**Kick-off: portable fusion splicer**

Our customers' crews join single-mode optical fibre in trenches, vans and street cabinets. They need a battery-powered fusion splicer that lines up the two fibre cores by itself, welds them with an electric arc, pull-tests the joint and shrinks a protective sleeve over it. We plan 3,000 a year. It is a premium tool: joint quality comes before cost, though cost still counts.

Targets:
- Fibre of 125 µm glass in 250 µm coating or 900 µm buffer, also in 3 mm jacketed cord. Sleeves up to 60 mm long.
- Average loss of 0.05 dB or less. It must correct fibre ends that miss each other by 0.15 mm in any direction.
- Every joint pulled at 2 N, within 10%.
- A sleeve shrunk within 20 s, and 250 joints with sleeves per charge.
- Closed, it fits a 170 mm cube in the carrying case. At most 2.5 kg with battery.
- A picture at least 95 mm wide, on a screen that stays at its angle under a 3 N finger.
- Work at -10 to 50 °C, in 10 m/s wind, dust and light drizzle. It will be knocked about in vans.
- No arc while a hand can reach the electrodes.
- Electrodes and battery changed on site without tools. A spare battery must charge on its own.

It must mate with:
- the crews' 12 V adapters, with a 5.5 x 2.5 mm barrel plug
- USB type A leads, for charging accessories
- 12 mm strap webbing, which may jerk the tool at four times its weight

We are a builder of field instruments in metal and plastic, and we assemble by hand. We grind no glass or ceramic. Bench fitters must be able to set the optics and fibre path without an optician.

## Design

**What the fibre demands**

Everything counts from one point, where the two fibre ends meet in the arc. The ends must be brought together, moved sideways in two directions, seen from two directions, welded and pulled. The hardest number is the alignment: 0.15 mm of range, with steps well under a micrometre for the loss target.

I could put both sideways movements on one fibre. That stacks one stage on another, and the upper one has to carry a motor. Instead each fibre gets one movement, at 45 degrees to the vertical. The second mount is the first turned half a turn, so the two directions cross at 90 degrees and one mould makes both.

A miniature slide would stick and jump at such steps, so each V-groove stands on an arm that bends at a thin neck. The screw pushes 16.9 mm from the neck and the groove sits 31 mm from it, so 0.12 mm at the screw gives 0.12 × 31 / 16.9 = 0.22 mm at the fibre, each way. The arm is glass-filled PBT, which takes up almost no water. The grooves are bought zirconia.

**Six drives from one set of parts**

Two drives feed the fibres, two align them and two focus the microscopes. All use a small geared stepper, a 14:26 gear pair and a screw of 0.5 mm pitch in a brass nut. With 20 steps a turn and a 1:10 gearbox, one step moves the screw 0.5 / (20 × 10 × 26/14) = 1.3 µm, enough for feed and focus. The align motors have 1:100 gearboxes: 0.13 µm at the screw and 0.25 µm at the groove. A return spring takes out the play, and a light barrier gives each drive its home position.

The feed stages travel 3 mm on bought miniature guides, which takes up the scatter of fibres laid in by hand. The feed motors lie parallel to the fibres and end 60 mm from the centre. That sets the body's half-width at 66 mm.

For the pull test I could pull with the motors and measure the force. It is simpler to back the screws off and let the return springs pull. With 0.4 mm wire, 4.1 mm mean diameter and 16 coils, a spring has 70,000 × 0.4⁴ / (8 × 4.1³ × 16) = 0.20 N/mm, and over ±1.5 mm its pull would run from 1.7 to 2.3 N. A softer spring of 26 coils would stay within the limits, but its 28 turns with the ends stand 11.2 mm solid, and only 10.5 mm is left at the inner end. So the spring is of 0.35 mm wire, 4.15 mm mean diameter, 20 coils: 70,000 × 0.35⁴ / (8 × 4.15³ × 20) = 0.092 N/mm. It stands 7.7 mm solid, 21.8 mm of squeeze gives 2.0 N, and over the travel that varies by 0.092 × 1.5 = 0.14 N. Of the 0.2 N allowed, that leaves 0.06 N for the scatter from spring to spring, which can be more, so the feed springs are picked by their force at 12 mm, within 0.05 N. The focus drives use the same spring.

**One frame under the arc**

The frame is a 3 mm aluminium extrusion shaped as a V trough, 76 mm long. Its two 45-degree walls carry the microscopes, 90 degrees apart, and the flexures. Bolted plates would add an angle error at each joint, and a casting would need the same milling and a much dearer die. Rail, stage and clamp are each screwed against a milled edge, with seats placed within 0.03 mm.

The fitter lays a gauge wire in both clamps and beds the V-grooves to it in 0.2 mm of epoxy. A gauge rod and shims set the electrode holders in the same way, so nobody needs to judge an image.

The clamp bases have milled 90-degree grooves, 0.18 mm deep for coating and 0.64 mm for buffer, which bring either onto the arc's line. A foam-backed rubber pad presses the fibre, with an estimated 4 N on coating and 7 N on buffer. Cord is stripped so that its jacket ends behind the pad.

**Arc and wind**

The electrodes are 2 mm tungsten, with a 2.4 mm gap set by a collar in a pocket. A cap with a thumb screw holds each one, so fingers are enough to change it; the screw's knurl isn't in the model yet. Caps and holders are flame-retardant PBT.

A hinged cover keeps the wind off and opens 103 degrees. Shutting it lowers two sprung ceramic feet onto the bare glass. Two magnets hold it shut, and two more work a sensor each. With only one sensor, a stuck one or a stray magnet could leave the electrodes live. So each sensor holds on its own transistor, with no program between, and both transistors stand in series in the arc unit's supply. The sensors lie 103 mm apart and answer to opposite poles, so one small magnet can't work both, and the control board bars the arc when they disagree. A sprung switch would need a hole in the deck for its plunger, which dust and rain could jam. The fibres leave through gates 4 mm wide, with foam below and above.

**Deck, body and screen**

The deck carries the frame, cover, heater, screen hinges and strap clips. A plastic deck would be lighter, but I want metal bonded to the supply's ground round the high voltage and real threads for the strap. So it is die-cast aluminium with a 2.5 mm roof. Shell and base are moulded PC-ABS with 2.2 mm walls, and moulded EPDM bumpers and a boot stand at least 4 mm proud of the sides.

At 2.5 kg, a jerk of four times the weight puts 4 × 2.5 × 9.81 / 2 = 49 N on each ring; I design for 50 N. The clip is 1.2 mm quarter-hard stainless strip, widened from 10 to 16 mm behind the bumper, because a lifted ring leans on the rubber and pries at it.

The 5 inch screen has a picture 108 mm wide and folds down against the front. A 3 N finger at the frame's far edge, 100 mm from the hinge, gives 0.30 N m. The screen's own weight, taken as 0.2 kg at 54 mm, adds 0.11 N m. Two bought friction hinges of 0.25 N m each hold 0.5 N m.

**Heat and charge**

The sleeve heater lies across the rear, parallel to the splice, so the joint moves straight back 55 mm without a turn. Its trough is 64 mm long, in 0.4 mm aluminium. It weighs about 1.1 g, so reaching 200 °C takes 1.1 × 0.9 × 180 = 180 J. The 30 W element gives 450 J in 15 s, which leaves the rest for the sleeve, the element itself and losses. Rated at 12 V, it would take over 20 s for those 450 J once the cells fall below 10.4 V. So it gives its 30 W at 10 V, and the control board pulses it above that. It draws 3 A, about the limit of a plug of 2.5 mm pitch, so its plug on the control board has the 3.96 mm pitch of the battery's. Housing and lid are PPS, and a 229 °C thermal fuse backs up the thermistor.

One joint takes those 450 J plus an estimated 150 J for arc, screen and motors. So 250 joints need 250 × 600 / 3600 = 42 Wh. Three 3,400 mAh cells hold 38 Wh and fall short; three of 4,600 mAh hold 51 Wh. The pack slides out to the right on a thumb latch. Charge controller, barrel socket and USB socket are all in the pack, so a spare charges alone. At 40 W the load is 3.3 A, and the socket is rated 5 A.

**Making and assembling it**

At 3,000 a year, dies and moulds pay for the deck, clamps, covers and housings. They ask for draft and even walls. Extrusions are sawn and jig-drilled, and the frame and stages also milled; screws, nuts and barrels are turned; pads and foams are cut with steel-rule dies, so they are flat. Motors, guides, optics, ceramics, screen, cells and the arc unit are bought.

Keypads and screen go on the deck first. The alignment module is built and gauged on the bench, then screwed under the deck. Clamp lids, electrodes, arc unit, heater and cover follow. Then come shell, rings and bumpers, control board, base, battery and boot.

**Check against the brief**

- Fibre and sleeves: met for 250 µm, 900 µm, 3 mm cord with its jacket stripped back behind the pad, and 60 mm sleeves. Buffered fibre must be cleaved 16 mm long, and other coatings will not lie exactly on the line. Sleeves on cord stay open: the jackets end 2 × 36 = 72 mm apart, so 60 mm leaves 6 mm of buffer bare at each end. That needs a longer sleeve and trough, or the buyer's answer on bare buffer.
- Loss: to be tested.
- Alignment range: met, 0.22 mm each way on both axes.
- Pull: 2.0 N at mid-travel and 1.86 to 2.14 N over the whole travel, or 1.81 to 2.19 N with the scatter of picked springs. That leaves 0.01 N of the 10% for friction, so the ends of the travel aren't shown to hold: the pull must be kept nearer mid-travel, or the spring made softer. Slide friction, the springs' rubbing on their rods and the pad's grip are to be tested.
- Shrinking in 20 s: 15 s expected down to 10 V, and 450 / (30 × 0.9²) = 18.5 s at 9 V, where the cells are empty. From -10 °C, trough and element take (1.1 + 0.6) × 0.9 × 30 = 46 J more, and 496 / 24.3 = 20.4 s at 9 V is a miss. The element must give its 30 W at 9 V; to be tested.
- Joints per charge: 51 Wh / 600 J = 306 if the screen goes dark between joints; to be tested, above all in the cold.
- Size: met, 144 x 152 x 152 mm with the screen folded.
- Mass: 2.2 kg budgeted, to be weighed.
- Screen: width met, 108 mm. It holds its angle at the hinges' rated torque, 0.5 N m against 0.41; their spread and wear are to be tested.
- Temperature, dust, drizzle and knocks: to be tested.
- Wind: to be tested. Round a bare fibre each gate stays open about 4 x 2.6 mm, the price of letting cord through. If the arc wavers, the upper foam must be thicker and softer.
- Arc lock-out: one cover sensor alone would not be enough, so two must agree. To be tested with either one stuck on, with stray magnets, and with the arc burning, as one of its leads passes 1.2 mm under the left sensor.
- Changes without tools: met by latch and thumb screws, once these are knurled. A spare has its own charge controller and socket, but its full charge is to be tested with the adapter.
- Adapter, USB and webbing: the sizes are met. The pack has no 5 V converter for the USB socket yet, and must get one. A 12 V adapter can't fill three cells to their 12.6 V, so the charge controller is a buck-boost type, which steps the voltage up for the last of the charge; a full charge is to be tested.
- Strap jerk: the clip's stress is an estimated 130 MPa at 50 N, to be tested. With all of the jerk on one ring it doubles to 260 MPa, past the roughly 205 MPa where soft 304 yields, so the clips are stamped from quarter-hard strip, which yields at roughly 500 MPa. The ring's 1.6 mm wire and its weld are still to be worked out.
- Setting without an optician: gauge wire, gauge rod and shims are there for it, to be tested with a fitter.
- Cost: not costed.

One more trade-off: the electrode's collar has 0.1 mm of play forward and 0.15 mm back, so the gap can vary from 2.2 to 2.7 mm. The arc must be calibrated after each change.

design.py (build123d, millimetres) builds the pieces and their assembly, and ends with product, the parts list, where each made piece names the folder of its shop programs. Its other words: bodies: what moves as one, the first standing still; joins: how the copies of a body hold; joints: a tree, each at 0 in the pose drawn; holds_by: the pair that keeps a setting, or hand, or load; stops: copies that meet at the end of a range; couples: gears, screws, belts and cables; followers: pushed along until they touch; springs: their two ends; cables: drawn only; order: each copy with the way it comes from, and how far; show: about six seconds of the product at work; slack: loose by nature, but captive; in_place: wound, tied or threaded where it sits; limbs: a latch, tab or flap that bends as part of its piece; yearly: how many are made in a year; spec: the ratings, loads, sizes and flows of such a product; tolerances: datums, sizes and fits that matter, by piece. Part 1 of 4:

FILE: design.py
import math
from collections import namedtuple
from functools import cache

from build123d import *


DRAFT = 0.7
WALL = 2.2
STOCK = 0.3  # left on castings and extrusions where they are milled
CUT, KEEP, ASIDE = Mode.SUBTRACT, Mode.INTERSECT, Mode.PRIVATE
SIDE, FRONT = Plane.YZ, Plane.XZ
SIDES = (1, -1)

# Housing
BASE_Z, FLOOR_Z, SPLIT_Z, SKIRT_Z, CEILING_Z, DECK_Z = 5, 7.5, 54.5, 121, 125.5, 128
HULL_X, HULL_FRONT, HULL_REAR, DECK_FRONT = 66, -57.7, 70.4, -70
HULL_PLAN = [(64.8, HULL_FRONT, 8), (HULL_X, -27), (HULL_X, HULL_REAR, 8)]
DECK_PLAN = [(HULL_X, DECK_FRONT, 5), (HULL_X, HULL_REAR, 8)]
SIDE_SCREW_Y, UPPER_SCREW_Z, LOWER_SCREW_Z = (-33.5, 47.5), 106, 59.3
BASE_SCREWS = [(s * 52, y) for s in SIDES for y in (-50.5, 63.5)]
BOARD_SCREWS = [(s * 25, y) for s in SIDES for y in (-49.5, 62.5)]
BOSS_TOP, SIDE_BOSS_X, PILOT_29, PILOT_22 = 66, 55.5, 2.3, 1.8
PLATE_SIZE, PLATE_AT = (44, 20), (27.5, 83)

# Rubber armour; its fine dotted grain is etched in the tool
ARMOUR_X, ARMOUR_FRONT, ARMOUR_REAR, ARMOUR_R, ARMOUR_TOP = 70, -73, 74, 7, 130
EYE_X, EYE_D = 72, 10
BUSH_D, BUSH_BORE, BUSH_L, BUSH_FLANGE_D, BUSH_FLANGE = 4.8, 3.2, 4, 6.2, 0.5  # the side screws clamp through these; the flange squeezes the rubber
BUMPER_SIDE = [(-74, 131), (-74, 105), (-64, 101.5, 3), (-55, 101.5, 4), (-48, 98.7, 6), (-27, 98.7, 8), (-17, 106.3, 8), (-8.7, 106.3, 1),
               (-8, 112, 1), (8, 112, 1), (8.7, 106.3, 1), (33, 106.3, 8), (42, 99, 8), (75, 99), (75, 131)]
BUMPER_TOP = [(30, -62.5), (54.5, -62.5, 4), (HULL_X, -48, 4), (HULL_X, 56, 3), (61, 64, 2), (30, 64)]
BUMPER_NOSE_X, BUMPER_END_X, BUMPER_CHIN_Z = 42, 49.5, 107.5
BUMPER_GROOVES, BOOT_GROOVES = (-62, -59, 62, 65), (-65.5, -58)
BOOT_TOP, FOOT_H, POST_X, RAIL_Y, RAIL_Z = 66, 1.7, 64.5, -62, 17
BOOT_SIDE = [(-74, -1), (75, -1), (75, BOOT_TOP), (-49.5, BOOT_TOP, 5), (-74, 22.5)]
BOOT_WINDOW = [(-49, 7.3), (66, 7.3), (66, 48.5), (-16.5, 48.5), (-16.5, 33), (-49, 33)]
RING_WIRE, RING_R, RING_BEND, RING_LEG, RING_Z = 1.6, 7.7, 2.5, 1.8, 108.7
CLIP_T, CLIP_W, CLIP_R, CLIP_CURL, CLIP_SCREW_Z, CLIP_TOP = 1.2, 10, 1.3, 290, 124, 127.6
CLIP_BACK_W, CLIP_SHOULDER = 16, (4.5, 7.5)  # a lifted ring leans on the bumper and pries at the clip, so its back is wider
CLIP_BACK = [(CLIP_W / 2, 0), (CLIP_W / 2, CLIP_SHOULDER[0], 1), (CLIP_BACK_W / 2, CLIP_SHOULDER[1], 1), (CLIP_BACK_W / 2, CLIP_TOP - RING_Z)]

# The arc, and the splice well round it; sizes of the mechanism count from the arc
ARC = Vector(0, -6, 129)
WELL_Z = 124.5
WELL_PLAN = [(27, -37.5), (47, -24), (47, 10), (36, 24)]
WELL_OPENING = (44, 15)
FRAME_SCREWS = [(s * 24, u) for s in SIDES for u in (-30, 30)]
COVER_MAGNET, SENSOR_MAGNET = (51.5, 5), (51.5, -17)
KEYPAD_PLAN, KEYPAD_TAIL, KEYPAD_Z = [(27, -61), (53, -61), (61, -51), (61, -30), (53, -30), (35, -43), (27, -43)], (50.5, -45), 129.3
LAMP_WIRE_Y = -40
GATE_X, GATE_W, GATE_H, GATE_PAD = 58, 4, 4, (3, 3.4, 3)
GATE_FLOOR = ARC.Z - 0.1 - GATE_PAD[2]  # the fibre runs straight over the gate's foam, and a 3 mm cord sinks into it

# Six like drives: stepper, pinion, gear, lead screw in a nut, hard thrust pin, home sensor, and a return spring on a rod
MODULE, PINION_TEETH, GEAR_TEETH, BACKLASH = 0.5, 14, 26, 0.08
CENTRES = MODULE * (PINION_TEETH + GEAR_TEETH) / 2
LEAD_D, LEAD_PITCH, LEAD_TAIL, LEAD_RELIEF, LEAD_COLLAR, LEAD_COLLAR_D, LEAD_TIP, TIP_D, TIP_R = 3, 0.5, -10, 1, 2.5, 4.5, 12, 2.4, 4
TIP_RISE = TIP_R - math.sqrt(TIP_R**2 - TIP_D**2 / 4)
GEAR_Z, GEAR_W, PINION_Z, PINION_W, MOTOR_WASHER = 3.75, 2.5, 2.5, 5.5, 0.6
NUT_D, NUT_L, NUT_FLANGE_D, NUT_FLANGE = 5, 7.7, 6.5, 0.8
PLATE_T, MOTOR_SCREW, ROD_OFF, ROD_L, ROD_HOLE, SPRING_L = 3, 4.5, 9.5, 30, 3.5, 12
PIN_D, PIN_SEAT, HOME_SCREW, HOME_FOOT, HOME_END = 3, 2.98, (-4.75, 7.5), 1.5, LEAD_TAIL - 1.5
FEED_TRAVEL, ALIGN_TRAVEL, FOCUS_TRAVEL = 1.5, 0.12, 0.5
RETURN_SPRING = {"wire": 0.35, "outer": 4.5, "active_coils": 20, "free_length": 33.8, "fitted_length": SPRING_L}  # 2.0 N, within 0.14 N over the feed's travel: the pull test
ALIGN_SPRING = {"wire": 0.5, "outer": 4.6, "active_coils": 14, "free_length": 20.5, "fitted_length": SPRING_L}  # 4.8 N, on the flexure's short lever

# Alignment frame, a V trough
FRAME_X, FRAME_FLOOR, FRAME_TOP, VEE, FRAME_U, LEDGE_U = 38, -36, -9, 38, 40, 24.7
END_SCREW = (36.3, -13.2)
RAIL_X, RAIL_SCREWS, CARRIAGE_X, CARRIAGE_H, CARRIAGE_SCREW = 18, (20.5, 35.5), 28.5, 6, 4
# Rail, stage and clamp are each screwed down against a milled edge, so both fibres lie in one line; the far side has room
RAIL_W, RAIL_SEAT, CARRIAGE_W, CHANNEL, TONGUE_W, TONGUE_H, KEY_ROOM = 5, FRAME_FLOOR - 0.5, 12, 1, 3, 0.8, 0.3
FEED_STOP, STOP_PIN_L = FEED_TRAVEL + 0.2, 12  # a pin stops a knocked stage short of the flexure
SHIELD_X, SHIELD_U, SHIELD_T = 47, 28, 0.3
FEED_W, ALIGN_AT, FOCUS_X = -17.5, (10.5, 5), 14
SCOPE = Plane((0, -VEE / 2**0.5, -VEE / 2**0.5), x_dir=(1, 0, 0), z_dir=(0, 1, 1))
FEED = Plane((FRAME_X, 0, FEED_W), x_dir=(0, 1, 0), z_dir=(-1, 0, 0))
ALIGN = Plane((*ALIGN_AT, FRAME_FLOOR), x_dir=(0, -1, 0), z_dir=(0, 0, 1))
FOCUS = Plane(SCOPE.from_local_coords((FOCUS_X, 0, 0)), x_dir=SCOPE.x_dir, z_dir=SCOPE.z_dir)
DRIVES = {"feed": (FEED, (-ROD_OFF, 0), FEED_TRAVEL), "align": (ALIGN, (-ROD_OFF, 0), ALIGN_TRAVEL), "focus": (FOCUS, (0, ROD_OFF), FOCUS_TRAVEL)}
FLEX_X, FLEX_W, NECK_AT, NECK_T, NECK_R, FLEX_FOOT, FLEX_SCREW = 7.5, 6, 31, 0.92, 1.75, 4.4, 6
TUBE_D, TUBE_FLANGE_D, TUBE_FRONT, TUBE_REAR, BARREL_D, BARREL_REAR, BARREL_NOSE, LENS_D, LENS_SEAT, LIGHT_D = 12, 14, 10, -20, 9, -13, 23, 6, 20, 5  # the barrel slides in damping grease
STAGE_U, STAGE_TOP, STAGE_X, STAGE_FOOT, STAGE_SCREW = 12, -5.5, (18, 42), 2.5, (32.5, 4)

# V-grooves, electrodes and fibre clamps
GROOVE_X, GROOVE_L, GROOVE_H, GROOVE_GLUE = 3, 4.2, 2.5, 0.2
# Depths that put 0.125 glass, 0.25 coating and 0.9 buffer (cleaved 16 long) on the arc's line; a 3 mm jacket ends behind the pad
GLASS_VEE, COATING_VEE, BUFFER_VEE, JACKET_VEE = 0.08, 0.18, 0.64, 1.8
GUIDE_X, JACKET_X, PAD_WELL, PAD_FLOOR = (9.8, 14.5), 36, (11, 5, 1.5), COATING_VEE - BUFFER_VEE  # the thinnest fibre stands proud of the well's floor
ELECTRODE_D, ELECTRODE_GAP, ELECTRODE_END, CONTACT_U = 2, 2.4, 24, 21
COLLAR_D, COLLAR_U = 3, (16.5, 18)  # the electrode's collar lies in a pocket and sets the gap
CAP_X, CAP_U, CAP_SKIRT, CAP_CEILING, CAP_SHOULDER, CAP_TOP = 12.8, (12, 29.5), -2.5, 0.2, 2, 4
THUMB_AT, THUMB_D, THUMB_H, THUMB_THREAD, THUMB_PITCH, THUMB_L = (-7.5, 17.5), 5.5, 3, 2.5, 0.45, 5.5
HOLDER_SCREW, HOLDER_SEAT, HOLDER_FLOOR, SHIM, HV_LEAD_Z = (8.3, 27), -6.6, -8.4, 0.2, -7.9  # the holders stand on the frame
CONTACT_D, CONTACT_HEAD, CONTACT_L, CONTACT_CUP, INSERT_D, INSERT_L = 3, 4, 2.5, (1.2, 2), 3.5, 4
CLAMP_X, CLAMP_HALF, CLAMP_TOP, CLAMP_PIN, CLAMP_LUG, CLAMP_OPEN = 30, 10, 10, (10, 3), 4.5, 97
CHEEK_T, CHEEK_SCREW, NOSE_T = 1.5, (5.5, 5.7), 1.8
CLAMP_MAGNET, MAGNET_GAP, CLAMP_GAP, CLAMP_SEAT = (6.9, -7.2), 0.2, 0.3, -2.5
CLAMP_PAD, CLAMP_CUSHION, CUSHION_ROOF = (10, 4, 2), 4, 4.5  # the lid shuts on a rib; a foam presses its pad with 4 N on coating and 7 N on buffer
NOSE_PAD, NOSE_ROOF = (3, 4, 1.5), 1.25
CLAMP_SIDE = [(-10.3, CLAMP_GAP), (13, CLAMP_GAP, 3), (12.9, 7.4), (6, CLAMP_TOP, 4), (-10.45, CLAMP_TOP), (-10.5, 7.5)]
CLAMP_TAB = [(5.5, -18.5, 3), (5.5, -12.3, 1.5), (8, -10.4), (8, -9)]
CHEEK_PLAN = [(-9.5, 2), (-2.4, 2), (-2.4, 4), (2.4, 4), (2.4, 2), (7, 2), (8.5, 1.2), (12.8, 1.2), (12.8, 7.2), (6, CLAMP_TOP), (-9.5, CLAMP_TOP)]

# Wind cover, drawn shut
HINGE, COVER_OPEN, COVER_TOP, COVER_WALL = (-46, 135), 103, 151.5, 1.9
COVER_PLAN = [(26, -40.5), (59.5, -20.5), (59.5, 9.5), (36, 26.8)]
COVER_ROOF = [(23, 151), (29, 146.3), (40, 142.5), (52, 141.2), (62, 140.3)]
BAND_X, BAND_KNEE, KNUCKLE_X, KNUCKLE_R, LUG_R, STOP_ANGLE = 24.5, -15, 17.5, 5.5, 3.4, 70
COVER_RIBS = [(40, 30), (46, 25), (52, 19)]
LABEL_SIZE, LABEL_Y, LABEL_T, BAR_SIZE, BAR_Y = (41, 26), 4.5, 0.2, (38, 5, 2), -31
HINGE_PIN_D, HINGE_PIN_L, HINGE_TAP, HINGE_TAP_DEPTH = 3.95, 43, 2.5, 6
NOTCH_W, NOTCH_Z, WIND_PAD = 14, 133, (3, 13, 1.5)
ARM_X, ARM_GAP, ARM_TOP, ARM_SCREW_X, PRESSER_X, PRESSER_LIFT, LAMP_AT = 12, 3.6, 13.5, 9.5, 4.4, 1.5, 15.9
ARM_SIDE = [(-40, 6.3), (-12.7, 6.3), (-8, 11), (8, 11), (12.7, 6.3), (14.45, 8.05), (9, ARM_TOP), (-9, ARM_TOP), (-13.7, 8.8), (-40, 8.8)]
PRESSER_SPRING = {"wire": 0.2, "outer": 3.2, "active_coils": 8, "free_length": 9, "fitted_length": COVER_TOP - COVER_WALL - ARC.Z - ARM_TOP - 1}

# Display: z out of the screen, the origin on its hinge
TILT_AT, TILT, TILT_RANGE = (-66.6, 110.8), 31, (2.3, 108)
DISPLAY_X, DISPLAY_Y, DISPLAY_HALF, NECK_X, DISPLAY_WALL = 64, (-100, -8.5), 7.5, 24.5, 2
GLASS, SCREEN, TAPE = (-58.5, 58.5, -94.5, -13.5), (-54, 54, -84.3, -19.5), 0.5
LCD, LCD_Z, COMPUTER = (-60.35, 60.35, -92, -16.2), (0.5, 4), (-50, 50, -86, -22)  # standard 5 inch panel, 120.7 x 75.8 x 3.5, with its board behind
DISPLAY_SCREWS = [(s * x, y) for s in SIDES for x, y in ((58.5, -94.7), (58.5, -13.5), (11, -3))]
TORQUE_D, TORQUE_L, TANG, KNUCKLE_L, KNUCKLE_SCREWS, TAIL_Z = 8, 14, (5, 3, 8.5), 24, [(31, -51), (43, -51)], 117
KNUCKLE_MID = NECK_X + 0.5 + KNUCKLE_L / 2

# Sleeve heater
HEATER_X, HEATER_Y, HEATER_TOP, HEATER_FLOOR, HEATER_LIP, SLEEVE_Y = 59.5, (35.5, 62.5), 150.3, 136, 143.8, 49
HEATER_PIN, HEATER_OPEN, HEATER_SCREW, HEATER_FOOT, LID_X, TAB_X, TAB_Y = (59, 141.7), 100, (30, 36), 130.5, 57.1, 9, 31.2
TROUGH_L, TROUGH_W, TROUGH_H, TROUGH_T, TROUGH_Z, TROUGH_SCREW = 64, 4.8, 5, 0.4, 137.7, (35.2, 5.5)  # light enough to reach 200 C in 15 s
ELEMENT_L, ELEMENT_W, ELEMENT_T, FELT = 60, 4, 0.6, (54, 4, 1.5)  # a felt presses the element against the trough
FUSE_X, FUSE_D, FUSE_L, LEADS_Y = 10, 4, 10, 43  # the thermal fuse lies on the trough's wall
FUSE_AT = (SLEEVE_Y - TROUGH_W / 2 - TROUGH_T - FUSE_D / 2, TROUGH_Z + TROUGH_H / 2)
ANVIL_X, ANVIL_W, ANVIL_Z, ANVIL_T, ANVIL_Y, ANVIL_H, ANVIL_SCREW_Y, LID_MAGNET_Y = 47, 18, 138.7, 0.8, (38.4, 55.3), 6, 52.7, 43.1
ANVIL_TOP, LID_MAGNETS = ANVIL_Z + ANVIL_T, [(s * ANVIL_X + t * 4, LID_MAGNET_Y) for s in SIDES for t in SIDES]
HEATER_PAD, HEATER_PAD_Y, HEATER_CUSHION, LID_GAP = (12, 4, 2), 48.5, 8, 0.5  # the lid shuts on its magnets' bosses; each pad gives 3 mm on a foam of its own

# Battery, boards and high-voltage unit
PACK_X, PACK_Y, PACK_TOP, PACK_WALL, PACK_LID = -50, (-45, 58), 28.2, 1.8, 1.5
CELLS_X, GUIDE_END, PACK_STOP_Y = (PACK_X + 10, 34), 45, (-35, 48)
JACK_Y, LED_AT, USB_Y, JACK_X, JACK_PIN, USB_SHELL_X = 10.5, (19.7, 22.3), 42, 64.7, 13.7, 53.6
BOARD_T, SOCKET_BOARD, SOCKET_BOARD_Z, SOCKET_SCREWS = 1.6, (37, 62.5, -5, 55.5), 17, [(58.5, -1), (41, 51.5)]
LATCH_X, LATCH_Y, LATCH_W, LATCH_TIP, LATCH_ROOT, BARB = 44, -24, 30, 35.5, 61, 1.2
BLADE_Y, TOE_W, STAND_Z, KEY_Y, KEY_END = 6, 22, 11.5, 30, 62.5
ARC_UNIT_Y, ARC_UNIT_EAR, BOND_AT, PLUG_X, PLUG_EAR = 56.5, 35, (46, 40, 119), PACK_X - 3.5, 14
CONTROL_BOARD = (-46, 46, -54, 67)

# Wafer sockets on the boards: middle, poles, pitch, and the angle of the row
Plug = namedtuple("Plug", "x y poles pitch angle", defaults=(2, 0))
MOTOR_PLUGS = [Plug(39, -33 + 15.5 * k, 4, 2, 90) for k in range(6)]
HOME_PLUGS = [Plug(x, y, 3, 2, 90) for y in (35, 44, 53) for x in (-41, -34)]
PLUGS = {"battery": Plug(-38, 22, 3, 3.96, 90), "arc": Plug(-40, -7, 6, 2.5, 90), "heater": Plug(-14.5, 59, 2, 3.96), "thermistor": Plug(-5, 59, 2), "sensor": Plug(37, 59, 3), "left sensor": Plug(31, -25, 3, 2, 90),
         "display": Plug(-11, -47, 6), "camera 1": Plug(10, -47, 3), "camera 2": Plug(10, 59, 3), "lamp 1": Plug(-15, -38, 2), "lamp 2": Plug(-7, -38, 2),
         "keypad right": Plug(-37, -47, 4), "keypad left": Plug(37, -47, 4)}
PACK_LEAD = Plug(39.8, 20.8, 4, 4.8, 90)  # soldered in

# A jig-drilled hole: depth to the drill's tip; tap: depth of a metric coarse thread of size d
Bore = namedtuple("Bore", "at along d depth tap ream", defaults=(0, False))
TAP_DRILL = {2: 1.6, 2.5: 2.05, 3: 2.5}


def outline(points, r=0, inset=0):
    """A sketch through corners (x, y), rounded by r, or (x, y, radius)."""
    with BuildSketch() as sketch:
        Polygon(*[p[:2] for p in points], align=None)
        for p in points:
            if radius := p[2] if len(p) > 2 else r:
                fillet(sketch.vertices().sort_by_distance((*p[:2], 0))[0], radius)
        if inset:
            offset(amount=-inset, kind=Kind.INTERSECTION)
    return sketch.face()


def both(half):
    return half + [(-x, *rest) for x, *rest in reversed(half)]


def rect(x0, x1, y0, y1, r=0, inset=0):
    return outline([(x0, y0), (x1, y0), (x1, y1), (x0, y1)], r, inset)


def patch(x, y, wide, high, r=0):
    return rect(x - wide / 2, x + wide / 2, y - high / 2, y + high / 2, r)


def disc(d, x=0, y=0):
    return Face(Wire.make_circle(d / 2, Plane((x, y, 0))))


def pad(sketch, start, end, draft=0, on=Plane.XY, mode=Mode.ADD):
    """Extrudes a sketch from one level to another; with draft it narrows on the way."""
    way = Vector(0, 0, end - start)
    solid = Solid.extrude(sketch, way)
    if draft:
        solid = solid.draft([f for f in solid.faces() if abs(f.normal_at().Z) < 0.5], Plane((0, 0, 0), z_dir=way), draft)
    solid = on.offset(start) * solid
    if mode != ASIDE:
        add(solid, mode=mode)
    return solid


def turned(points):
    """A solid of revolution about z, from corners (radius, z)."""
    with BuildPart() as part:
        revolve(FRONT * outline(points), Axis.Z)
    return part.part


def drill(bores):
    for b in bores:
        r = (TAP_DRILL[b.d] if b.tap else b.d) / 2
        mouth = [(b.d / 2, -0.5), (b.d / 2, b.tap), (r, b.tap)] if b.tap else [(r, -0.5)]
        add(Plane(b.at, z_dir=b.along) * turned([(0, -0.5), *mouth, (r, b.depth - 0.6 * r), (0, b.depth)]), mode=CUT)


def through(plane, x, y, d, thick=PLATE_T, ream=False):
    """A hole through a wall whose front is the plane, drilled from behind."""
    return Bore(plane.from_local_coords((x, y, -thick)), plane.z_dir, d, thick + 0.3 * d + 1, ream=ream)


def tapped(plane, x, y, d):
    return Bore(plane.from_local_coords((x, y, -PLATE_T)), plane.z_dir, d, PLATE_T + 2.2, PLATE_T + 0.9)


def vee(deep, start, end):
    pad(outline([(-deep, 0), (0, -deep), (deep, 0)]), start, end, on=SIDE, mode=CUT)


def key_slot(start, wide):
    """A milled slot along x, round where it starts and open at the other end."""
    return (disc(wide, start) + rect(start, 50, -wide / 2, wide / 2)).face()


def half_turn(bores):
    return bores + [b._replace(at=Vector(b.at).rotate(Axis.Z, 180), along=Vector(b.along).rotate(Axis.Z, 180)) for b in bores]


def sloped(out, up):
    """A point so far out along a line that falls from the arc at 45 degrees, and so far above that line."""
    return ((out + up) / 2**0.5, (up - out) / 2**0.5)


def hull_x(z):
    return HULL_X - (SKIRT_Z - z) * math.tan(math.radians(DRAFT))


def bush_seat(z):
    return hull_x(z) - 0.45

# ---- Housing

@cache
def hull(low, high, inset=0):
    """A slice of the tapered body that base and shell share."""
    with BuildPart() as part:
        pad(outline(both(HULL_PLAN), inset=inset + HULL_X - hull_x(high)), high, low, DRAFT)
    return part.part


def battery_bay():
    return rect(PACK_Y[0] - 0.3, PACK_Y[1] + 0.3, FLOOR_Z, PACK_TOP + 0.2)


def base_corner(x, y, reach):
    """A corner of the plan, from so far inside its screw outward."""
    return rect(x - math.copysign(reach, x), 1.5 * x, y - math.copysign(reach, y), 1.5 * y, reach - 1)

def make_base():
    with BuildPart() as part:
        add(hull(BASE_Z, SPLIT_Z))
        add(hull(FLOOR_Z, SPLIT_Z, WALL), mode=CUT)
        for x, y in BASE_SCREWS:  # screw wells
            add(pad(base_corner(x, y, 5.2), FLOOR_Z, SPLIT_Z, DRAFT, mode=ASIDE) & hull(FLOOR_Z, SPLIT_Z, 1))
            well = base_corner(x, y, 3.5) & outline(both(HULL_PLAN), inset=HULL_X - hull_x(BASE_Z) + 1.9)
            pad(well.face(), BASE_Z, SPLIT_Z - 2.5, DRAFT, mode=CUT)
            pad(disc(3.3, x, y), SPLIT_Z - 2.5, SPLIT_Z, mode=CUT)
        for y in (PACK_Y[0] - 0.8, PACK_Y[1] + 0.8):  # battery guides
            pad(rect(-GUIDE_END, GUIDE_END, y - 0.75, y + 0.75), FLOOR_Z, FLOOR_Z + 3, DRAFT)
        for y in PACK_STOP_Y:  # a knocked battery meets these ribs before its plug
            pad(rect(1 - hull_x(FLOOR_Z), PACK_X + 0.2, y - 0.75, y + 0.75), FLOOR_Z, FLOOR_Z + 6, DRAFT)
        for x, y in STAND_SCREWS:
            pad(disc(5, x, y), FLOOR_Z, STAND_Z, DRAFT)
            pad(disc(PILOT_22, x, y), STAND_Z, BASE_Z + 1.3, mode=CUT)
        pad(battery_bay(), HULL_X, 59, on=SIDE, mode=CUT)
        pad(rect(PACK_X + 5, KEY_END, KEY_Y - 1, KEY_Y + 1), FLOOR_Z, FLOOR_Z + 0.6)  # stops an upturned battery at the mouth
        for end, wide in ((LATCH_X + 0.2, LATCH_W + 1), (LATCH_X + 8, 16)):  # a thumb lifts the latch here and slides the battery out
            pad(rect(LATCH_X - 24, end, LATCH_Y - wide / 2, LATCH_Y + wide / 2, 0.4), BASE_Z, FLOOR_Z, mode=CUT)
    return part.part


def shell_notches():
    # for the two hinge knuckles and the display's cable
    notches = [(KNUCKLE_MID, KNUCKLE_L + 0.6, TAIL_Z - 0.2), (-KNUCKLE_MID, KNUCKLE_L + 0.6, TAIL_Z - 0.2), (0, 14, TILT_AT[1] - 5)]
    return [pad(patch(x, HULL_FRONT + 1, wide, 6), SKIRT_Z, floor, 3, mode=ASIDE) for x, wide, floor in notches]


def shell_holes(s):
    """For the screws of one side, each with a flat seat for its bush."""
    return [pad(disc(d, y, z), s * start, s * 80, on=SIDE, mode=ASIDE) for y in SIDE_SCREW_Y for z, hole in ((LOWER_SCREW_Z, (PILOT_29, SIDE_BOSS_X)), (UPPER_SCREW_Z, (3.4, 62)))
            for d, start in (hole, (BUSH_D + 0.4, bush_seat(z)))]


def make_shell():
    with BuildPart() as part:
        add(hull(SPLIT_Z, SKIRT_Z))
        add(hull(LOWER_SCREW_Z, SKIRT_Z, WALL), mode=CUT)
        pad(outline(both(HULL_PLAN), inset=WALL - 0.06 + HULL_X - hull_x(LOWER_SCREW_Z)), SPLIT_Z, LOWER_SCREW_Z, DRAFT, mode=CUT)
        for x, y in BASE_SCREWS + BOARD_SCREWS:  # bosses, tied to the wall
            wall = HULL_FRONT + 2 if y < 0 else HULL_REAR - 2
            for end in (SPLIT_Z, BOSS_TOP):
                pad(disc(6, x, y), LOWER_SCREW_Z, end, DRAFT)
                pad(rect(x - 0.8, x + 0.8, y, wall), LOWER_SCREW_Z, end, DRAFT)
            pad(disc(PILOT_29 + 0.1, x, y), SPLIT_Z, BOSS_TOP - 2, DRAFT, mode=CUT)
        for s in SIDES:
            for y in SIDE_SCREW_Y:
                pad(disc(6.2, y, LOWER_SCREW_Z), s * SIDE_BOSS_X, s * 64, on=SIDE)
            add(shell_holes(s), mode=CUT)
        add(shell_notches(), mode=CUT)
    return part.part


STAND_SCREWS = [(PLUG_X, BLADE_Y + s * PLUG_EAR) for s in SIDES]
ARC_UNIT_SCREWS = [(s * ARC_UNIT_EAR, ARC_UNIT_Y) for s in SIDES]
DECK_BORES = [
    *[Bore((s * (hull_x(UPPER_SCREW_Z) - WALL), y, UPPER_SCREW_Z), (-s, 0, 0), 3, 7.5, 6) for s in SIDES for y in SIDE_SCREW_Y],
    *[Bore((s * HULL_X, 0, CLIP_SCREW_Z), (-s, 0, 0), 3, 9, 7.2) for s in SIDES],
    *[Bore((s * x, y, SKIRT_Z), (0, 0, 1), 3, 6.3, 4.8) for s in SIDES for x, y in KNUCKLE_SCREWS],
    *[Bore((s * HEATER_SCREW[0], HEATER_SCREW[1], DECK_Z), (0, 0, -1), 3, 9, 7.2) for s in SIDES],
    *[Bore((x, y, SKIRT_Z), (0, 0, 1), 3, 6.3, 4.8) for x, y in ARC_UNIT_SCREWS], Bore(BOND_AT, (0, 0, 1), 3, 8.2, 6.5),
    Bore((KNUCKLE_X, *HINGE), (-1, 0, 0), 4, 38, ream=True)]


def on_hinge(radius, angle):
    return (HINGE[0] + radius * math.cos(math.radians(angle)), HINGE[1] + radius * math.sin(math.radians(angle)))


def make_hinge_block():
    """The deck's three lugs for the wind cover, with the shoulder on which it stands open."""
    shoulder = on_hinge(6, STOP_ANGLE + COVER_OPEN)
    with BuildPart() as part:
        pad(outline([(shoulder[0] - 0.25, DECK_Z), shoulder, HINGE, on_hinge(LUG_R, 2), (HINGE[0] + LUG_R + 0.25, DECK_Z)]), -20, 20, on=SIDE)
        pad(disc(2 * LUG_R, *HINGE), -20, 20, on=SIDE)
        pad(patch(0, HINGE[0], 2 * KNUCKLE_X - 0.2, 20), DECK_Z, 140, 1, mode=KEEP)
        for s in SIDES:
            pad(rect(s * (ARM_GAP - 0.4), s * (ARM_X + 0.4), -60, -35), 139, HINGE[1] - 3.7, 1, mode=CUT)
    return part.part


def make_deck(drilled=True):
    with BuildPart() as part:
        pad(outline(both(DECK_PLAN)), SKIRT_Z, DECK_Z, 1)
        pad(rect(-70, 70, DECK_FRONT - 2, DECK_FRONT + 0.6), DECK_Z, CEILING_Z - 0.5, mode=CUT)  # step along the brow
        pad(outline(both(HULL_PLAN), inset=WALL), SKIRT_Z, CEILING_Z, 3, mode=CUT)
        pad(rect(-62, 62, DECK_FRONT + 2.5, HULL_FRONT, 2), SKIRT_Z, CEILING_Z, 3, mode=CUT)
        pad(outline(both(WELL_PLAN), 3, -2.5), CEILING_Z, WELL_Z - 2.5, 3)
        for x, u in FRAME_SCREWS:
            pad(disc(9.8, x, ARC.Y + u), CEILING_Z, ARC.Z + FRAME_TOP, 3)
        pad(disc(7.5, 0, LAMP_WIRE_Y), CEILING_Z, WELL_Z - 2.5, 3)
        for x, y, end in [*[(x, y, SKIRT_Z) for x, y in ARC_UNIT_SCREWS], BOND_AT]:
            pad(disc(7.5, x, y), CEILING_Z, end, 3)
        pad(outline(both(WELL_PLAN), 3), DECK_Z, WELL_Z, 3, mode=CUT)
        for s in SIDES:
            pad(rect(-16, 16, ARC.Y + s * 15.5, ARC.Y + s * (CAP_U[1] + 3), 1), WELL_Z, DECK_Z, 2)  # walls round the electrode caps
            pad(rect(-CAP_X - 0.8, CAP_X + 0.8, ARC.Y + s * 10, ARC.Y + s * (CAP_U[1] + 0.8), 1), DECK_Z, SKIRT_Z, 2, mode=CUT)
            for y in SIDE_SCREW_Y:  # lugs for the side screws
                lug = pad(rect(s * 58.5, s * 65, y - 4.5, y + 4.5, 1), CEILING_Z, UPPER_SCREW_Z - 4.5, 1, mode=ASIDE)
                add([lug & hull(SPLIT_Z, SKIRT_Z, WALL + 0.02), split(lug, Plane.XY.offset(SKIRT_Z), mode=ASIDE) & hull(SPLIT_Z, DECK_Z, 1)])
            pad(rect(s * 60, s * 65, -4, 4, 1), CEILING_Z, SKIRT_Z, 3)
            for x, y in KNUCKLE_SCREWS:
                pad(rect(s * x - 3.3, s * x + 3.3, HULL_FRONT + 1, y + 3.3, 1), CEILING_Z, SKIRT_Z, 3)
            pad(disc(7, s * HEATER_SCREW[0], HEATER_SCREW[1]), CEILING_Z, WELL_Z - 2.5, 3)
            pad(disc(8, s * COVER_MAGNET[0], COVER_MAGNET[1]), CEILING_Z, WELL_Z - 0.5, 3)
            pad(disc(4.1, s * COVER_MAGNET[0], COVER_MAGNET[1]), DECK_Z, DECK_Z - 2, mode=CUT)
            pad(outline([(s * x, y) for x, y in KEYPAD_PLAN], 2, -0.4), DECK_Z, KEYPAD_Z, 5)
            pad(patch(s * KEYPAD_TAIL[0], KEYPAD_TAIL[1], 13, 6, 1.5), KEYPAD_Z, CEILING_Z, 3, mode=CUT)  # passes the keypad's plug
            for near, far, end in ((0, 5, SKIRT_Z - 2.5), (4.5, NECK_X, TAIL_Z - 1.5), (NECK_X + KNUCKLE_L + 1, 56, TAIL_Z - 1.5)):  # apron behind the display's hinge
                pad(rect(s * (near - 0.2), s * far, HULL_FRONT - 1.9, HULL_FRONT - 0.1), CEILING_Z, end, 1)
            pad(rect(s * 16.5, s * 26.5, 3, 16.5, 2.5), WELL_Z, WELL_Z - 0.9, 5, mode=CUT)
            for t in SIDES:  # gate for the fibre
                pad(rect(s * GATE_X - 1.5, s * GATE_X + 1.5, ARC.Y + t * GATE_W / 2, ARC.Y + t * 6.5, 0.6), DECK_Z, DECK_Z + GATE_H, 3)
            pad(patch(s * GATE_X, ARC.Y, 8, 8, 2), CEILING_Z, GATE_FLOOR - 2, 3)
            pad(patch(s * GATE_X, ARC.Y, GATE_PAD[0] + 0.4, GATE_PAD[1] + 0.4, 0.4), DECK_Z, GATE_FLOOR, 3, mode=CUT)
        for x, u in FRAME_SCREWS:
            pad(disc(6.4, x, ARC.Y + u), DECK_Z, WELL_Z - 1.7, 2, mode=CUT)
            pad(disc(3.6, x, ARC.Y + u), WELL_Z - 1.7, ARC.Z + FRAME_TOP, 2, mode=CUT)
        pad(patch(0, ARC.Y, 2 * WELL_OPENING[0], 2 * WELL_OPENING[1], 3), WELL_Z, SKIRT_Z, 3, mode=CUT)
        pad(patch(0, LEADS_Y, 13.4, 10.4, 3), DECK_Z, DECK_Z + 3, 3)  # a rim keeps rain out of the way for the heater's plugs
        pad(patch(0, LEADS_Y, 10.2, 7.2, 1.5), DECK_Z + 3, CEILING_Z, 2, mode=CUT)
        pad(disc(3.5, 0, LAMP_WIRE_Y), DECK_Z, SKIRT_Z, 2, mode=CUT)
        pad(patch(0, 29, 18, 3, 1), DECK_Z, DECK_Z + 2, 5)  # bar behind the cover
        for x in (-10, 0, 10):
            pad(patch(x, -59, 1.6, 11, 0.5), DECK_Z, DECK_Z + 0.5, 10)
        add(make_hinge_block())
        pad(patch(0, HINGE[0] - 1, 28, 4.5, 1), CEILING_Z, DECK_Z + 0.8, 3, mode=CUT)
        if drilled:
            drill(DECK_BORES)
    return part.part


def screw_eyes(z, sides):
    for s in sides:
        for y in SIDE_SCREW_Y:
            pad(disc(EYE_D, y, z), s * (ARMOUR_X - 1), s * EYE_X, on=SIDE)
            pad(disc(6.6, y, z), s * (bush_seat(z) + BUSH_L), s * EYE_X, on=SIDE, mode=CUT)
            pad(disc(BUSH_D - 0.3, y, z), s * 60, s * EYE_X, on=SIDE, mode=CUT)


def make_eye_bush():
    r, bore, flange, under = BUSH_D / 2, BUSH_BORE / 2, BUSH_FLANGE_D / 2, BUSH_L - BUSH_FLANGE
    return turned([(bore, 0), (r, 0), (r, under), (flange, under), (flange, BUSH_L), (bore, BUSH_L)])


def armour_plan(inset=0):
    return rect(-ARMOUR_X, ARMOUR_X, ARMOUR_FRONT, ARMOUR_REAR, ARMOUR_R, inset)


def make_boot():
    with BuildPart() as part:
        pad(armour_plan(), 0, BOOT_TOP)
        pad(outline(BOOT_SIDE), -75, 75, on=SIDE, mode=KEEP)
        pad(rect(-29, 29, -80, 80), 0, FOOT_H, mode=CUT)
        pad(rect(-80, 80, -34, 41), 0, FOOT_H, mode=CUT)
        pad(rect(-52, 52, -42, 55, 8), 0, BASE_Z, mode=CUT)  # open floor
        add(hull(BASE_Z, SKIRT_Z), mode=CUT)
        pad(rect(-POST_X, POST_X, 7, 80, 3), -RAIL_Y, 80, on=FRONT, mode=CUT)  # room for the folded display
        pad(outline([(-63, RAIL_Z - 3), (-56, RAIL_Z), (-45, RAIL_Z), (-45, 70), (-63, 70)]), -POST_X, POST_X, on=SIDE, mode=CUT)
        pad(rect(-50, 50, RAIL_Z, 80, 5), -60, -80, on=FRONT, mode=CUT)  # open back
        with Locations((0, RAIL_Y, 12)), GridLocations(3, 0, 41, 1):  # ribbing
            Box(1.2, 1.2, 10, mode=CUT)
        skin = pad(armour_plan(), 0, BOOT_TOP, mode=ASIDE) - pad(armour_plan(0.8), 0, BOOT_TOP, mode=ASIDE)
        for s in SIDES:
            pad(outline(BOOT_WINDOW, 1.5), s * 58, s * 75, on=SIDE, mode=CUT)
            for y in BOOT_GROOVES:
                pad(patch(s * ARMOUR_X, y, 2, 1.6), 0, BOOT_TOP, mode=CUT)
            add([skin & pad(rect(s * 61, s * 75, 58, 80), z, z + 1, mode=ASIDE) for z in (49.8 + 2.3 * k for k in range(7))], mode=CUT)
            pad(patch(s * ARMOUR_X, 0, 1, 114), 3.5, 4.1, mode=CUT)  # seam over the feet
        screw_eyes(LOWER_SCREW_Z, SIDES)
    return part.part


@cache
def make_bumper_right():
    with BuildPart() as part:
        pad(armour_plan(), 95, ARMOUR_TOP)
        fillet(part.edges().group_by(Axis.Z)[-1], 0.8)
        pad(outline(BUMPER_SIDE), BUMPER_NOSE_X, 75, on=SIDE, mode=KEEP)
        pad(rect(0, BUMPER_END_X, -80, 80), 90, SKIRT_Z + 0.5, mode=CUT)
        pad(rect(0, BUMPER_END_X, 0, 80), 90, ARMOUR_TOP, mode=CUT)
        add(hull(SPLIT_Z, SKIRT_Z), mode=CUT)
        pad(outline(both(DECK_PLAN)), SKIRT_Z, DECK_Z, mode=CUT)
        pad(rect(0, POST_X, DECK_FRONT, -45, 4), BUMPER_CHIN_Z + 2, SKIRT_Z, mode=CUT)
        pad(outline([(-80, 90), (-45, 90), (-45, 103.3), (-61, 103.3), (-68, BUMPER_CHIN_Z), (-80, BUMPER_CHIN_Z)]), 0, POST_X, on=SIDE, mode=CUT)  # the display swings under it
        pad(outline(BUMPER_TOP), DECK_Z, ARMOUR_TOP, mode=CUT)
        pad(patch(ARC.Y, ARMOUR_TOP, NOTCH_W, 2.6, 1), 60, 75, on=SIDE, mode=CUT)  # the fibre leaves here
        pad(patch(1, 119.2, 62, 12.6, 6), ARMOUR_X, ARMOUR_X + 0.6, on=SIDE)  # grip pad
        pad(Pos(0, RING_Z) * outline(both(CLIP_BACK), inset=-0.2), 60, HULL_X + CLIP_T + 0.1, on=SIDE, mode=CUT)
        pad(disc(6.2, 0, CLIP_SCREW_Z), 60, HULL_X + CLIP_T + 1.8, on=SIDE, mode=CUT)
        for y in BUMPER_GROOVES:
            pad(patch(ARMOUR_X, y, 2, 1.4), 90, ARMOUR_TOP, mode=CUT)
        pad(rect(0, 62, ARMOUR_FRONT - 1, ARMOUR_FRONT + 0.5), SKIRT_Z + 0.5, SKIRT_Z + 1.3, mode=CUT)  # seam under the brow
        screw_eyes(UPPER_SCREW_Z, [1])
    return part.part


def make_bumper_left():
    return make_bumper_right().mirror(SIDE)


def make_strap_clip(curl=CLIP_CURL):
    """Its origin is the ring's bar; its flat back lies on the housing at -x. It is stamped from quarter-hard strip as a hook, and closed round the ring."""
    mid = CLIP_R + CLIP_T / 2
    with BuildPart() as part:
        pad(outline(both(CLIP_BACK)), -CLIP_R - CLIP_T, -CLIP_R, on=SIDE)
        pad(disc(3.4, 0, CLIP_SCREW_Z - RING_Z), -5, 0, on=SIDE, mode=CUT)
        revolve(patch(-mid, 0, CLIP_T, CLIP_W), Axis((0, 0, 0), (0, -1, 0)), curl)
        if curl < CLIP_CURL:
            pad(patch(mid, 0, CLIP_T, CLIP_W), 0, math.radians(CLIP_CURL - curl) * mid)
    return part.part


def make_sheet(wide, high, thick, r=0.6):
    with BuildPart() as part:
        pad(patch(0, 0, wide, high, r), 0, thick)
    return part.part


def make_cover_label():
    return make_sheet(*LABEL_SIZE, LABEL_T, 2)


def make_rating_plate():
    return make_sheet(*PLATE_SIZE, LABEL_T, 1.5)


def make_cover_bar():
    return make_sheet(*BAR_SIZE, 1.5)


def make_wind_pad():
    return make_sheet(*WIND_PAD)


def make_gate_pad():
    return make_sheet(*GATE_PAD, 0.4)


def make_clamp_pad():
    return make_sheet(*CLAMP_PAD)


def make_clamp_cushion():
    return make_sheet(*CLAMP_PAD[:2], CLAMP_CUSHION)


def make_nose_pad():
    return make_sheet(*NOSE_PAD)


def make_heater_pad():
    return make_sheet(*HEATER_PAD)


def make_heater_cushion():
    return make_sheet(*HEATER_PAD[:2], HEATER_CUSHION)


# ---- Alignment frame and drives

def drive_bores(plane, rod):
    return [through(plane, 0, 0, NUT_D, ream=True), through(plane, CENTRES, 0, 4.1), through(plane, *rod, ROD_HOLE), tapped(plane, *HOME_SCREW, 2),
            *[through(plane, CENTRES, s * MOTOR_SCREW, 1.8) for s in SIDES]]


VEE_IN, VEE_OUT = VEE * 2**0.5, (VEE + PLATE_T) * 2**0.5
FRAME_OUTSIDE = [(VEE_OUT + FRAME_FLOOR - PLATE_T, FRAME_FLOOR - PLATE_T), (FRAME_U, FRAME_U - VEE_OUT), (FRAME_U, FRAME_TOP)]
FRAME_INSIDE = [(VEE_IN + FRAME_FLOOR, FRAME_FLOOR), (VEE_IN - 18.5, -18.5), (33, -16.3), (33, -13.5), (LEDGE_U, -13.5), (LEDGE_U, FRAME_TOP)]
FRAME_SECTION = both(FRAME_OUTSIDE + FRAME_INSIDE[::-1])
STAGE_WALL, STAGE_BOTTOM = FRAME_X - LEAD_TIP, RAIL_SEAT + CARRIAGE_H
STOP_PIN = (STAGE_WALL - PLATE_T - FEED_STOP - PIN_D / 2, -ROD_OFF)

FRAME_BORES = half_turn([
    *drive_bores(ALIGN, DRIVES["align"][1]), *drive_bores(FOCUS, DRIVES["focus"][1]), through(SCOPE, 0, 0, TUBE_D, ream=True),
    *[through(SCOPE, -ALIGN_AT[0], s * FLEX_SCREW, 2.4) for s in SIDES],
    *[through(Plane.XY.offset(FRAME_FLOOR), x, 0, 2.4) for x in RAIL_SCREWS], through(Plane.XY.offset(FRAME_FLOOR), *STOP_PIN, PIN_SEAT, ream=True),
    *[Bore((s * HOLDER_SCREW[0], HOLDER_SCREW[1], FRAME_TOP), (0, 0, -1), 2, 6.7, 5.4) for s in SIDES],
    *[Bore((x, u, FRAME_TOP), (0, 0, -1), 3, 7.3, 5.6) for x, u in FRAME_SCREWS[:2]],
    *[Bore((FRAME_X, s * END_SCREW[0], END_SCREW[1]), (-1, 0, 0), 3, 8.5, 6.2) for s in SIDES]])


def make_frame():
    with BuildPart() as part:
        pad(outline(FRAME_SECTION), -FRAME_X, FRAME_X, on=SIDE)
        for angle in (0, 180):
            pad(Rot(0, 0, angle) * Pos(0, -KEY_ROOM / 2) * key_slot(RAIL_X - 0.5, RAIL_W + KEY_ROOM), FRAME_FLOOR, RAIL_SEAT, mode=CUT)
        drill(FRAME_BORES)
    return part.part


def make_dust_shield():
    """Roofs the frame's trough against shards and drops"""
    with BuildPart() as part:
        pad(patch(0, 0, 2 * SHIELD_X, 2 * SHIELD_U, 2), 0, SHIELD_T)
        for s in SIDES:
            openings = [rect(s * (GROOVE_X - 0.7), s * (FLEX_X + FLEX_W + 0.7), -3.3, 3.3, 0.8), disc(11, 0, s * 11), rect(s * 20.5, s * 36, -STAGE_U - 0.4, STAGE_U + 0.4, 0.8),
                        *[disc(5, s * HOLDER_SCREW[0], t * HOLDER_SCREW[1]) for t in SIDES], *[disc(10.5, x, u) for x, u in FRAME_SCREWS if x * s > 0]]
            for opening in openings:
                pad(opening, 0, SHIELD_T, mode=CUT)
    return part.part


END_PLATE_PLAN = both([(*FRAME_OUTSIDE[0], 3), (FRAME_U + 1, FRAME_U + 1 - VEE_OUT, 2), (FRAME_U + 1, FRAME_TOP - 0.2, 2)])
END_PLATE_BORES = drive_bores(FEED, DRIVES["feed"][1]) + [through(FEED, s * END_SCREW[0], FEED_W - END_SCREW[1], 3.2) for s in SIDES]


def make_end_plate():
    with BuildPart() as part:
        pad(outline(END_PLATE_PLAN), FRAME_X, FRAME_X + PLATE_T, on=SIDE)
        drill(END_PLATE_BORES)
    return part.part


def gear_sketch(teeth, phase=0):
    """Involute teeth of 20 degrees."""
    pitch = MODULE * teeth / 2
    base, tip, root = pitch * math.cos(math.radians(20)), pitch + MODULE, pitch - 1.25 * MODULE
    involute = lambda r: math.tan(a := math.acos(min(base / r, 1))) - a
    half = lambda r: (math.pi * MODULE - BACKLASH) / (4 * pitch) + involute(pitch) - involute(r)
    at = lambda k, r, s: (r * math.cos(a := 2 * math.pi * (k + phase) / teeth + s * half(r)), r * math.sin(a))
    with BuildSketch() as sketch:
        with BuildLine():
            for k in range(teeth):
                for s in SIDES:
                    Line(at(k, root, s), at(k, base, s))
                    ThreePointArc(at(k, base, s), at(k, (base + tip) / 2, s), at(k, tip, s))
                Line(at(k, tip, -1), at(k, tip, 1))
                Line(at(k, root, 1), at(k + 1, root, -1))
        make_face()
    return sketch.face()


def d_shaft(d):
    return disc(d) - rect(-2, 2, d / 2 - 0.5, 3)


def make_pinion():
    with BuildPart() as part:
        pad(gear_sketch(PINION_TEETH, 0.5), 0, PINION_W)
        pad(d_shaft(3.1).face(), 0, PINION_W, mode=CUT)  # slips on: the gearbox bears no pressing
    return part.part


def make_gear():
    with BuildPart() as part:
        pad(gear_sketch(GEAR_TEETH), 0, GEAR_W)
        Hole(LEAD_D / 2 - 0.04)  # pressed on a knurl
    return part.part


def make_lead_screw():
    r, tip, seat_end = LEAD_D / 2, TIP_D / 2, GEAR_Z + GEAR_W
    with BuildPart() as part:
        with BuildSketch(FRONT):
            with BuildLine():
                Polyline((0, LEAD_TIP), (0, LEAD_TAIL), (r - 0.4, LEAD_TAIL), (r, LEAD_TAIL + 0.4), (r, LEAD_RELIEF), (r - 0.4, LEAD_RELIEF), (r - 0.4, LEAD_COLLAR),
                         (LEAD_COLLAR_D / 2, LEAD_COLLAR), (LEAD_COLLAR_D / 2, GEAR_Z), (r, GEAR_Z), (r, seat_end), (tip, seat_end + 0.5), (tip, LEAD_TIP - TIP_RISE))
                RadiusArc((0, LEAD_TIP), (tip, LEAD_TIP - TIP_RISE), TIP_R)
            make_face()
        revolve(axis=Axis.Z)
    return part.part


def make_lead_nut():
    r, bore = NUT_D / 2 + 0.015, LEAD_D / 2
    return turned([(bore, -NUT_L), (r - 0.3, -NUT_L), (r, 0.5 - NUT_L), (r, 0), (NUT_FLANGE_D / 2, 0), (NUT_FLANGE_D / 2, NUT_FLANGE), (bore, NUT_FLANGE)])


def make_spring(sizes):
    r = sizes["outer"] / 2
    return turned([(r - sizes["wire"], 0), (r, 0), (r, sizes["fitted_length"]), (r - sizes["wire"], sizes["fitted_length"])])


STAGE_SECTION = [(STAGE_WALL - PLATE_T, STAGE_BOTTOM - CHANNEL), (33, STAGE_BOTTOM - CHANNEL), (33, STAGE_BOTTOM + STAGE_FOOT), (STAGE_WALL, STAGE_BOTTOM + STAGE_FOOT),
                 (STAGE_WALL, STAGE_TOP - STAGE_FOOT), (STAGE_X[1], STAGE_TOP - STAGE_FOOT), (STAGE_X[1], STAGE_TOP + TONGUE_H), (STAGE_X[0], STAGE_TOP + TONGUE_H),
                 (STAGE_X[0], STAGE_TOP - STAGE_FOOT), (STAGE_WALL - PLATE_T, STAGE_TOP - STAGE_FOOT)]
TONGUE_EDGES = (TONGUE_W / 2, KEY_ROOM - TONGUE_W / 2)
STAGE_BORES = [Bore((STAGE_WALL - PLATE_T, -ROD_OFF, FEED_W), (1, 0, 0), 2.5, 5.5, 4), Bore((STAGE_WALL - PLATE_T, 0, FEED_W), (1, 0, 0), PIN_SEAT, 5, ream=True),
               *[b for s in SIDES for b in (Bore((CARRIAGE_X, s * CARRIAGE_SCREW, STAGE_TOP), (0, 0, -1), 4, 5), Bore((CARRIAGE_X, s * CARRIAGE_SCREW, STAGE_BOTTOM), (0, 0, 1), 2.4, 4),
                                            Bore((STAGE_SCREW[0], s * STAGE_SCREW[1], STAGE_TOP), (0, 0, -1), 2, 5.2, 3.9))]]


def make_stage():
    with BuildPart() as part:
        pad(outline(STAGE_SECTION), -STAGE_U, STAGE_U, on=FRONT)
        pad(patch(CARRIAGE_X, -KEY_ROOM / 2, 20, CARRIAGE_W + KEY_ROOM), STAGE_BOTTOM - CHANNEL, STAGE_BOTTOM, mode=CUT)
        for s, edge in zip(SIDES, TONGUE_EDGES):
            pad(rect(*STAGE_X, edge, s * STAGE_U), STAGE_TOP, STAGE_TOP + TONGUE_H, mode=CUT)
        drill(STAGE_BORES)
    return part.part


FLEX_PAD = FRAME_FLOOR + LEAD_TIP - 0.03
THRUST_AT, ROD_INSERT_AT = (*ALIGN_AT, FLEX_PAD), (ALIGN_AT[0], ALIGN_AT[1] + ROD_OFF, FLEX_PAD)
FLEXURE_BORES = [Bore(ROD_INSERT_AT, (0, 0, 1), INSERT_D, 6.5), Bore(THRUST_AT, (0, 0, 1), PIN_D + 0.1, 3.9),
                 *[Bore((ALIGN_AT[0], *sloped(VEE, s * FLEX_SCREW)), (0, -1, 1), PILOT_22, 5.5) for s in SIDES]]


def make_flexure(drilled=True):
    stem, foot = NECK_T / 2 + NECK_R - 0.2, VEE - FLEX_FOOT
    stop = STAGE_TOP - 0.6  # meets the clamp's base before a push can break the neck
    with BuildPart() as part:
        pad(outline([(-2.5, FLEX_PAD), (17, FLEX_PAD), sloped(NECK_AT - 2.5, -stem), sloped(foot, -stem), sloped(foot, -9), sloped(VEE, -9), sloped(VEE, 9),
                     sloped(foot, 9), sloped(foot, stem), (12.4, -9.6), (2.5, -9.6), (2.5, stop), (-2.5, stop)]), FLEX_X, FLEX_X + FLEX_W, 0.55, SIDE)
        pad(outline([(0.5, -19), (17.5, -19), (11.1, -12.6), (0.5, -12.6)], 0.8), FLEX_X + FLEX_W, FLEX_X, 0.55, SIDE, CUT)
        for s in SIDES:  # the neck that bends
            pad(disc(2 * NECK_R + 0.12, *sloped(NECK_AT, s * (NECK_T / 2 + NECK_R))), FLEX_X + FLEX_W, FLEX_X, 0.55, SIDE, CUT)
        pad(rect(-2.5, 2.5, -12.6, -GROOVE_H - GROOVE_GLUE), FLEX_X, GROOVE_X, 0.55, SIDE)  # post of the V-groove
        if drilled:
            drill(FLEXURE_BORES)
    return part.part


def make_scope_tube():
    r, bore, flange = TUBE_D / 2, BARREL_D / 2, TUBE_FLANGE_D / 2
    return turned([(bore, TUBE_REAR), (flange, TUBE_REAR), (flange, -PLATE_T), (r - 0.02, -PLATE_T), (r - 0.02, 0.5), (r - 0.2, 1.2), (r - 0.2, TUBE_FRONT), (bore, TUBE_FRONT)])


def make_lens_barrel():
    r, seat, shoulder = BARREL_D / 2 - 0.02, LENS_D / 2 + 0.03, LEAD_TIP
    return turned([(LIGHT_D / 2, BARREL_REAR), (r - 0.3, BARREL_REAR), (r, BARREL_REAR + 0.3), (r, shoulder), (4.02, shoulder), (4.02, shoulder + PLATE_T),
                   (3.85, shoulder + PLATE_T + 0.6), (3.85, BARREL_NOSE), (seat, BARREL_NOSE), (seat, LENS_SEAT), (LIGHT_D / 2, LENS_SEAT)])


FOCUS_ARM_PLAN = [(-6.5, -6.5, 6), (4, -6.5, 6), (FOCUS_X + 3.3, -3.5, 2), (FOCUS_X + 3.3, ROD_OFF + 3.2, 3), (FOCUS_X - 2, ROD_OFF + 3.2, 3), (3, 6.5, 3), (-6.5, 6.5, 6)]
FOCUS_ARM_BORES = [Bore((0, 0, 0), (0, 0, 1), 8, 6.5, ream=True), Bore((FOCUS_X, ROD_OFF, 0), (0, 0, 1), 2.5, 5.5, 4), Bore((FOCUS_X, 0, 0), (0, 0, 1), PIN_SEAT, 5, ream=True)]


def make_focus_arm():
    with BuildPart() as part:
        pad(outline(FOCUS_ARM_PLAN), 0, PLATE_T)
        drill(FOCUS_ARM_BORES)
    return part.part


# ---- Fibre clamps and electrodes

CLAMP_BASE_BORES = [Bore((CLAMP_X + CLAMP_LUG, *CLAMP_PIN), (-1, 0, 0), 2.02, 11, ream=True)]  # the pin slips in, and the cheeks keep it
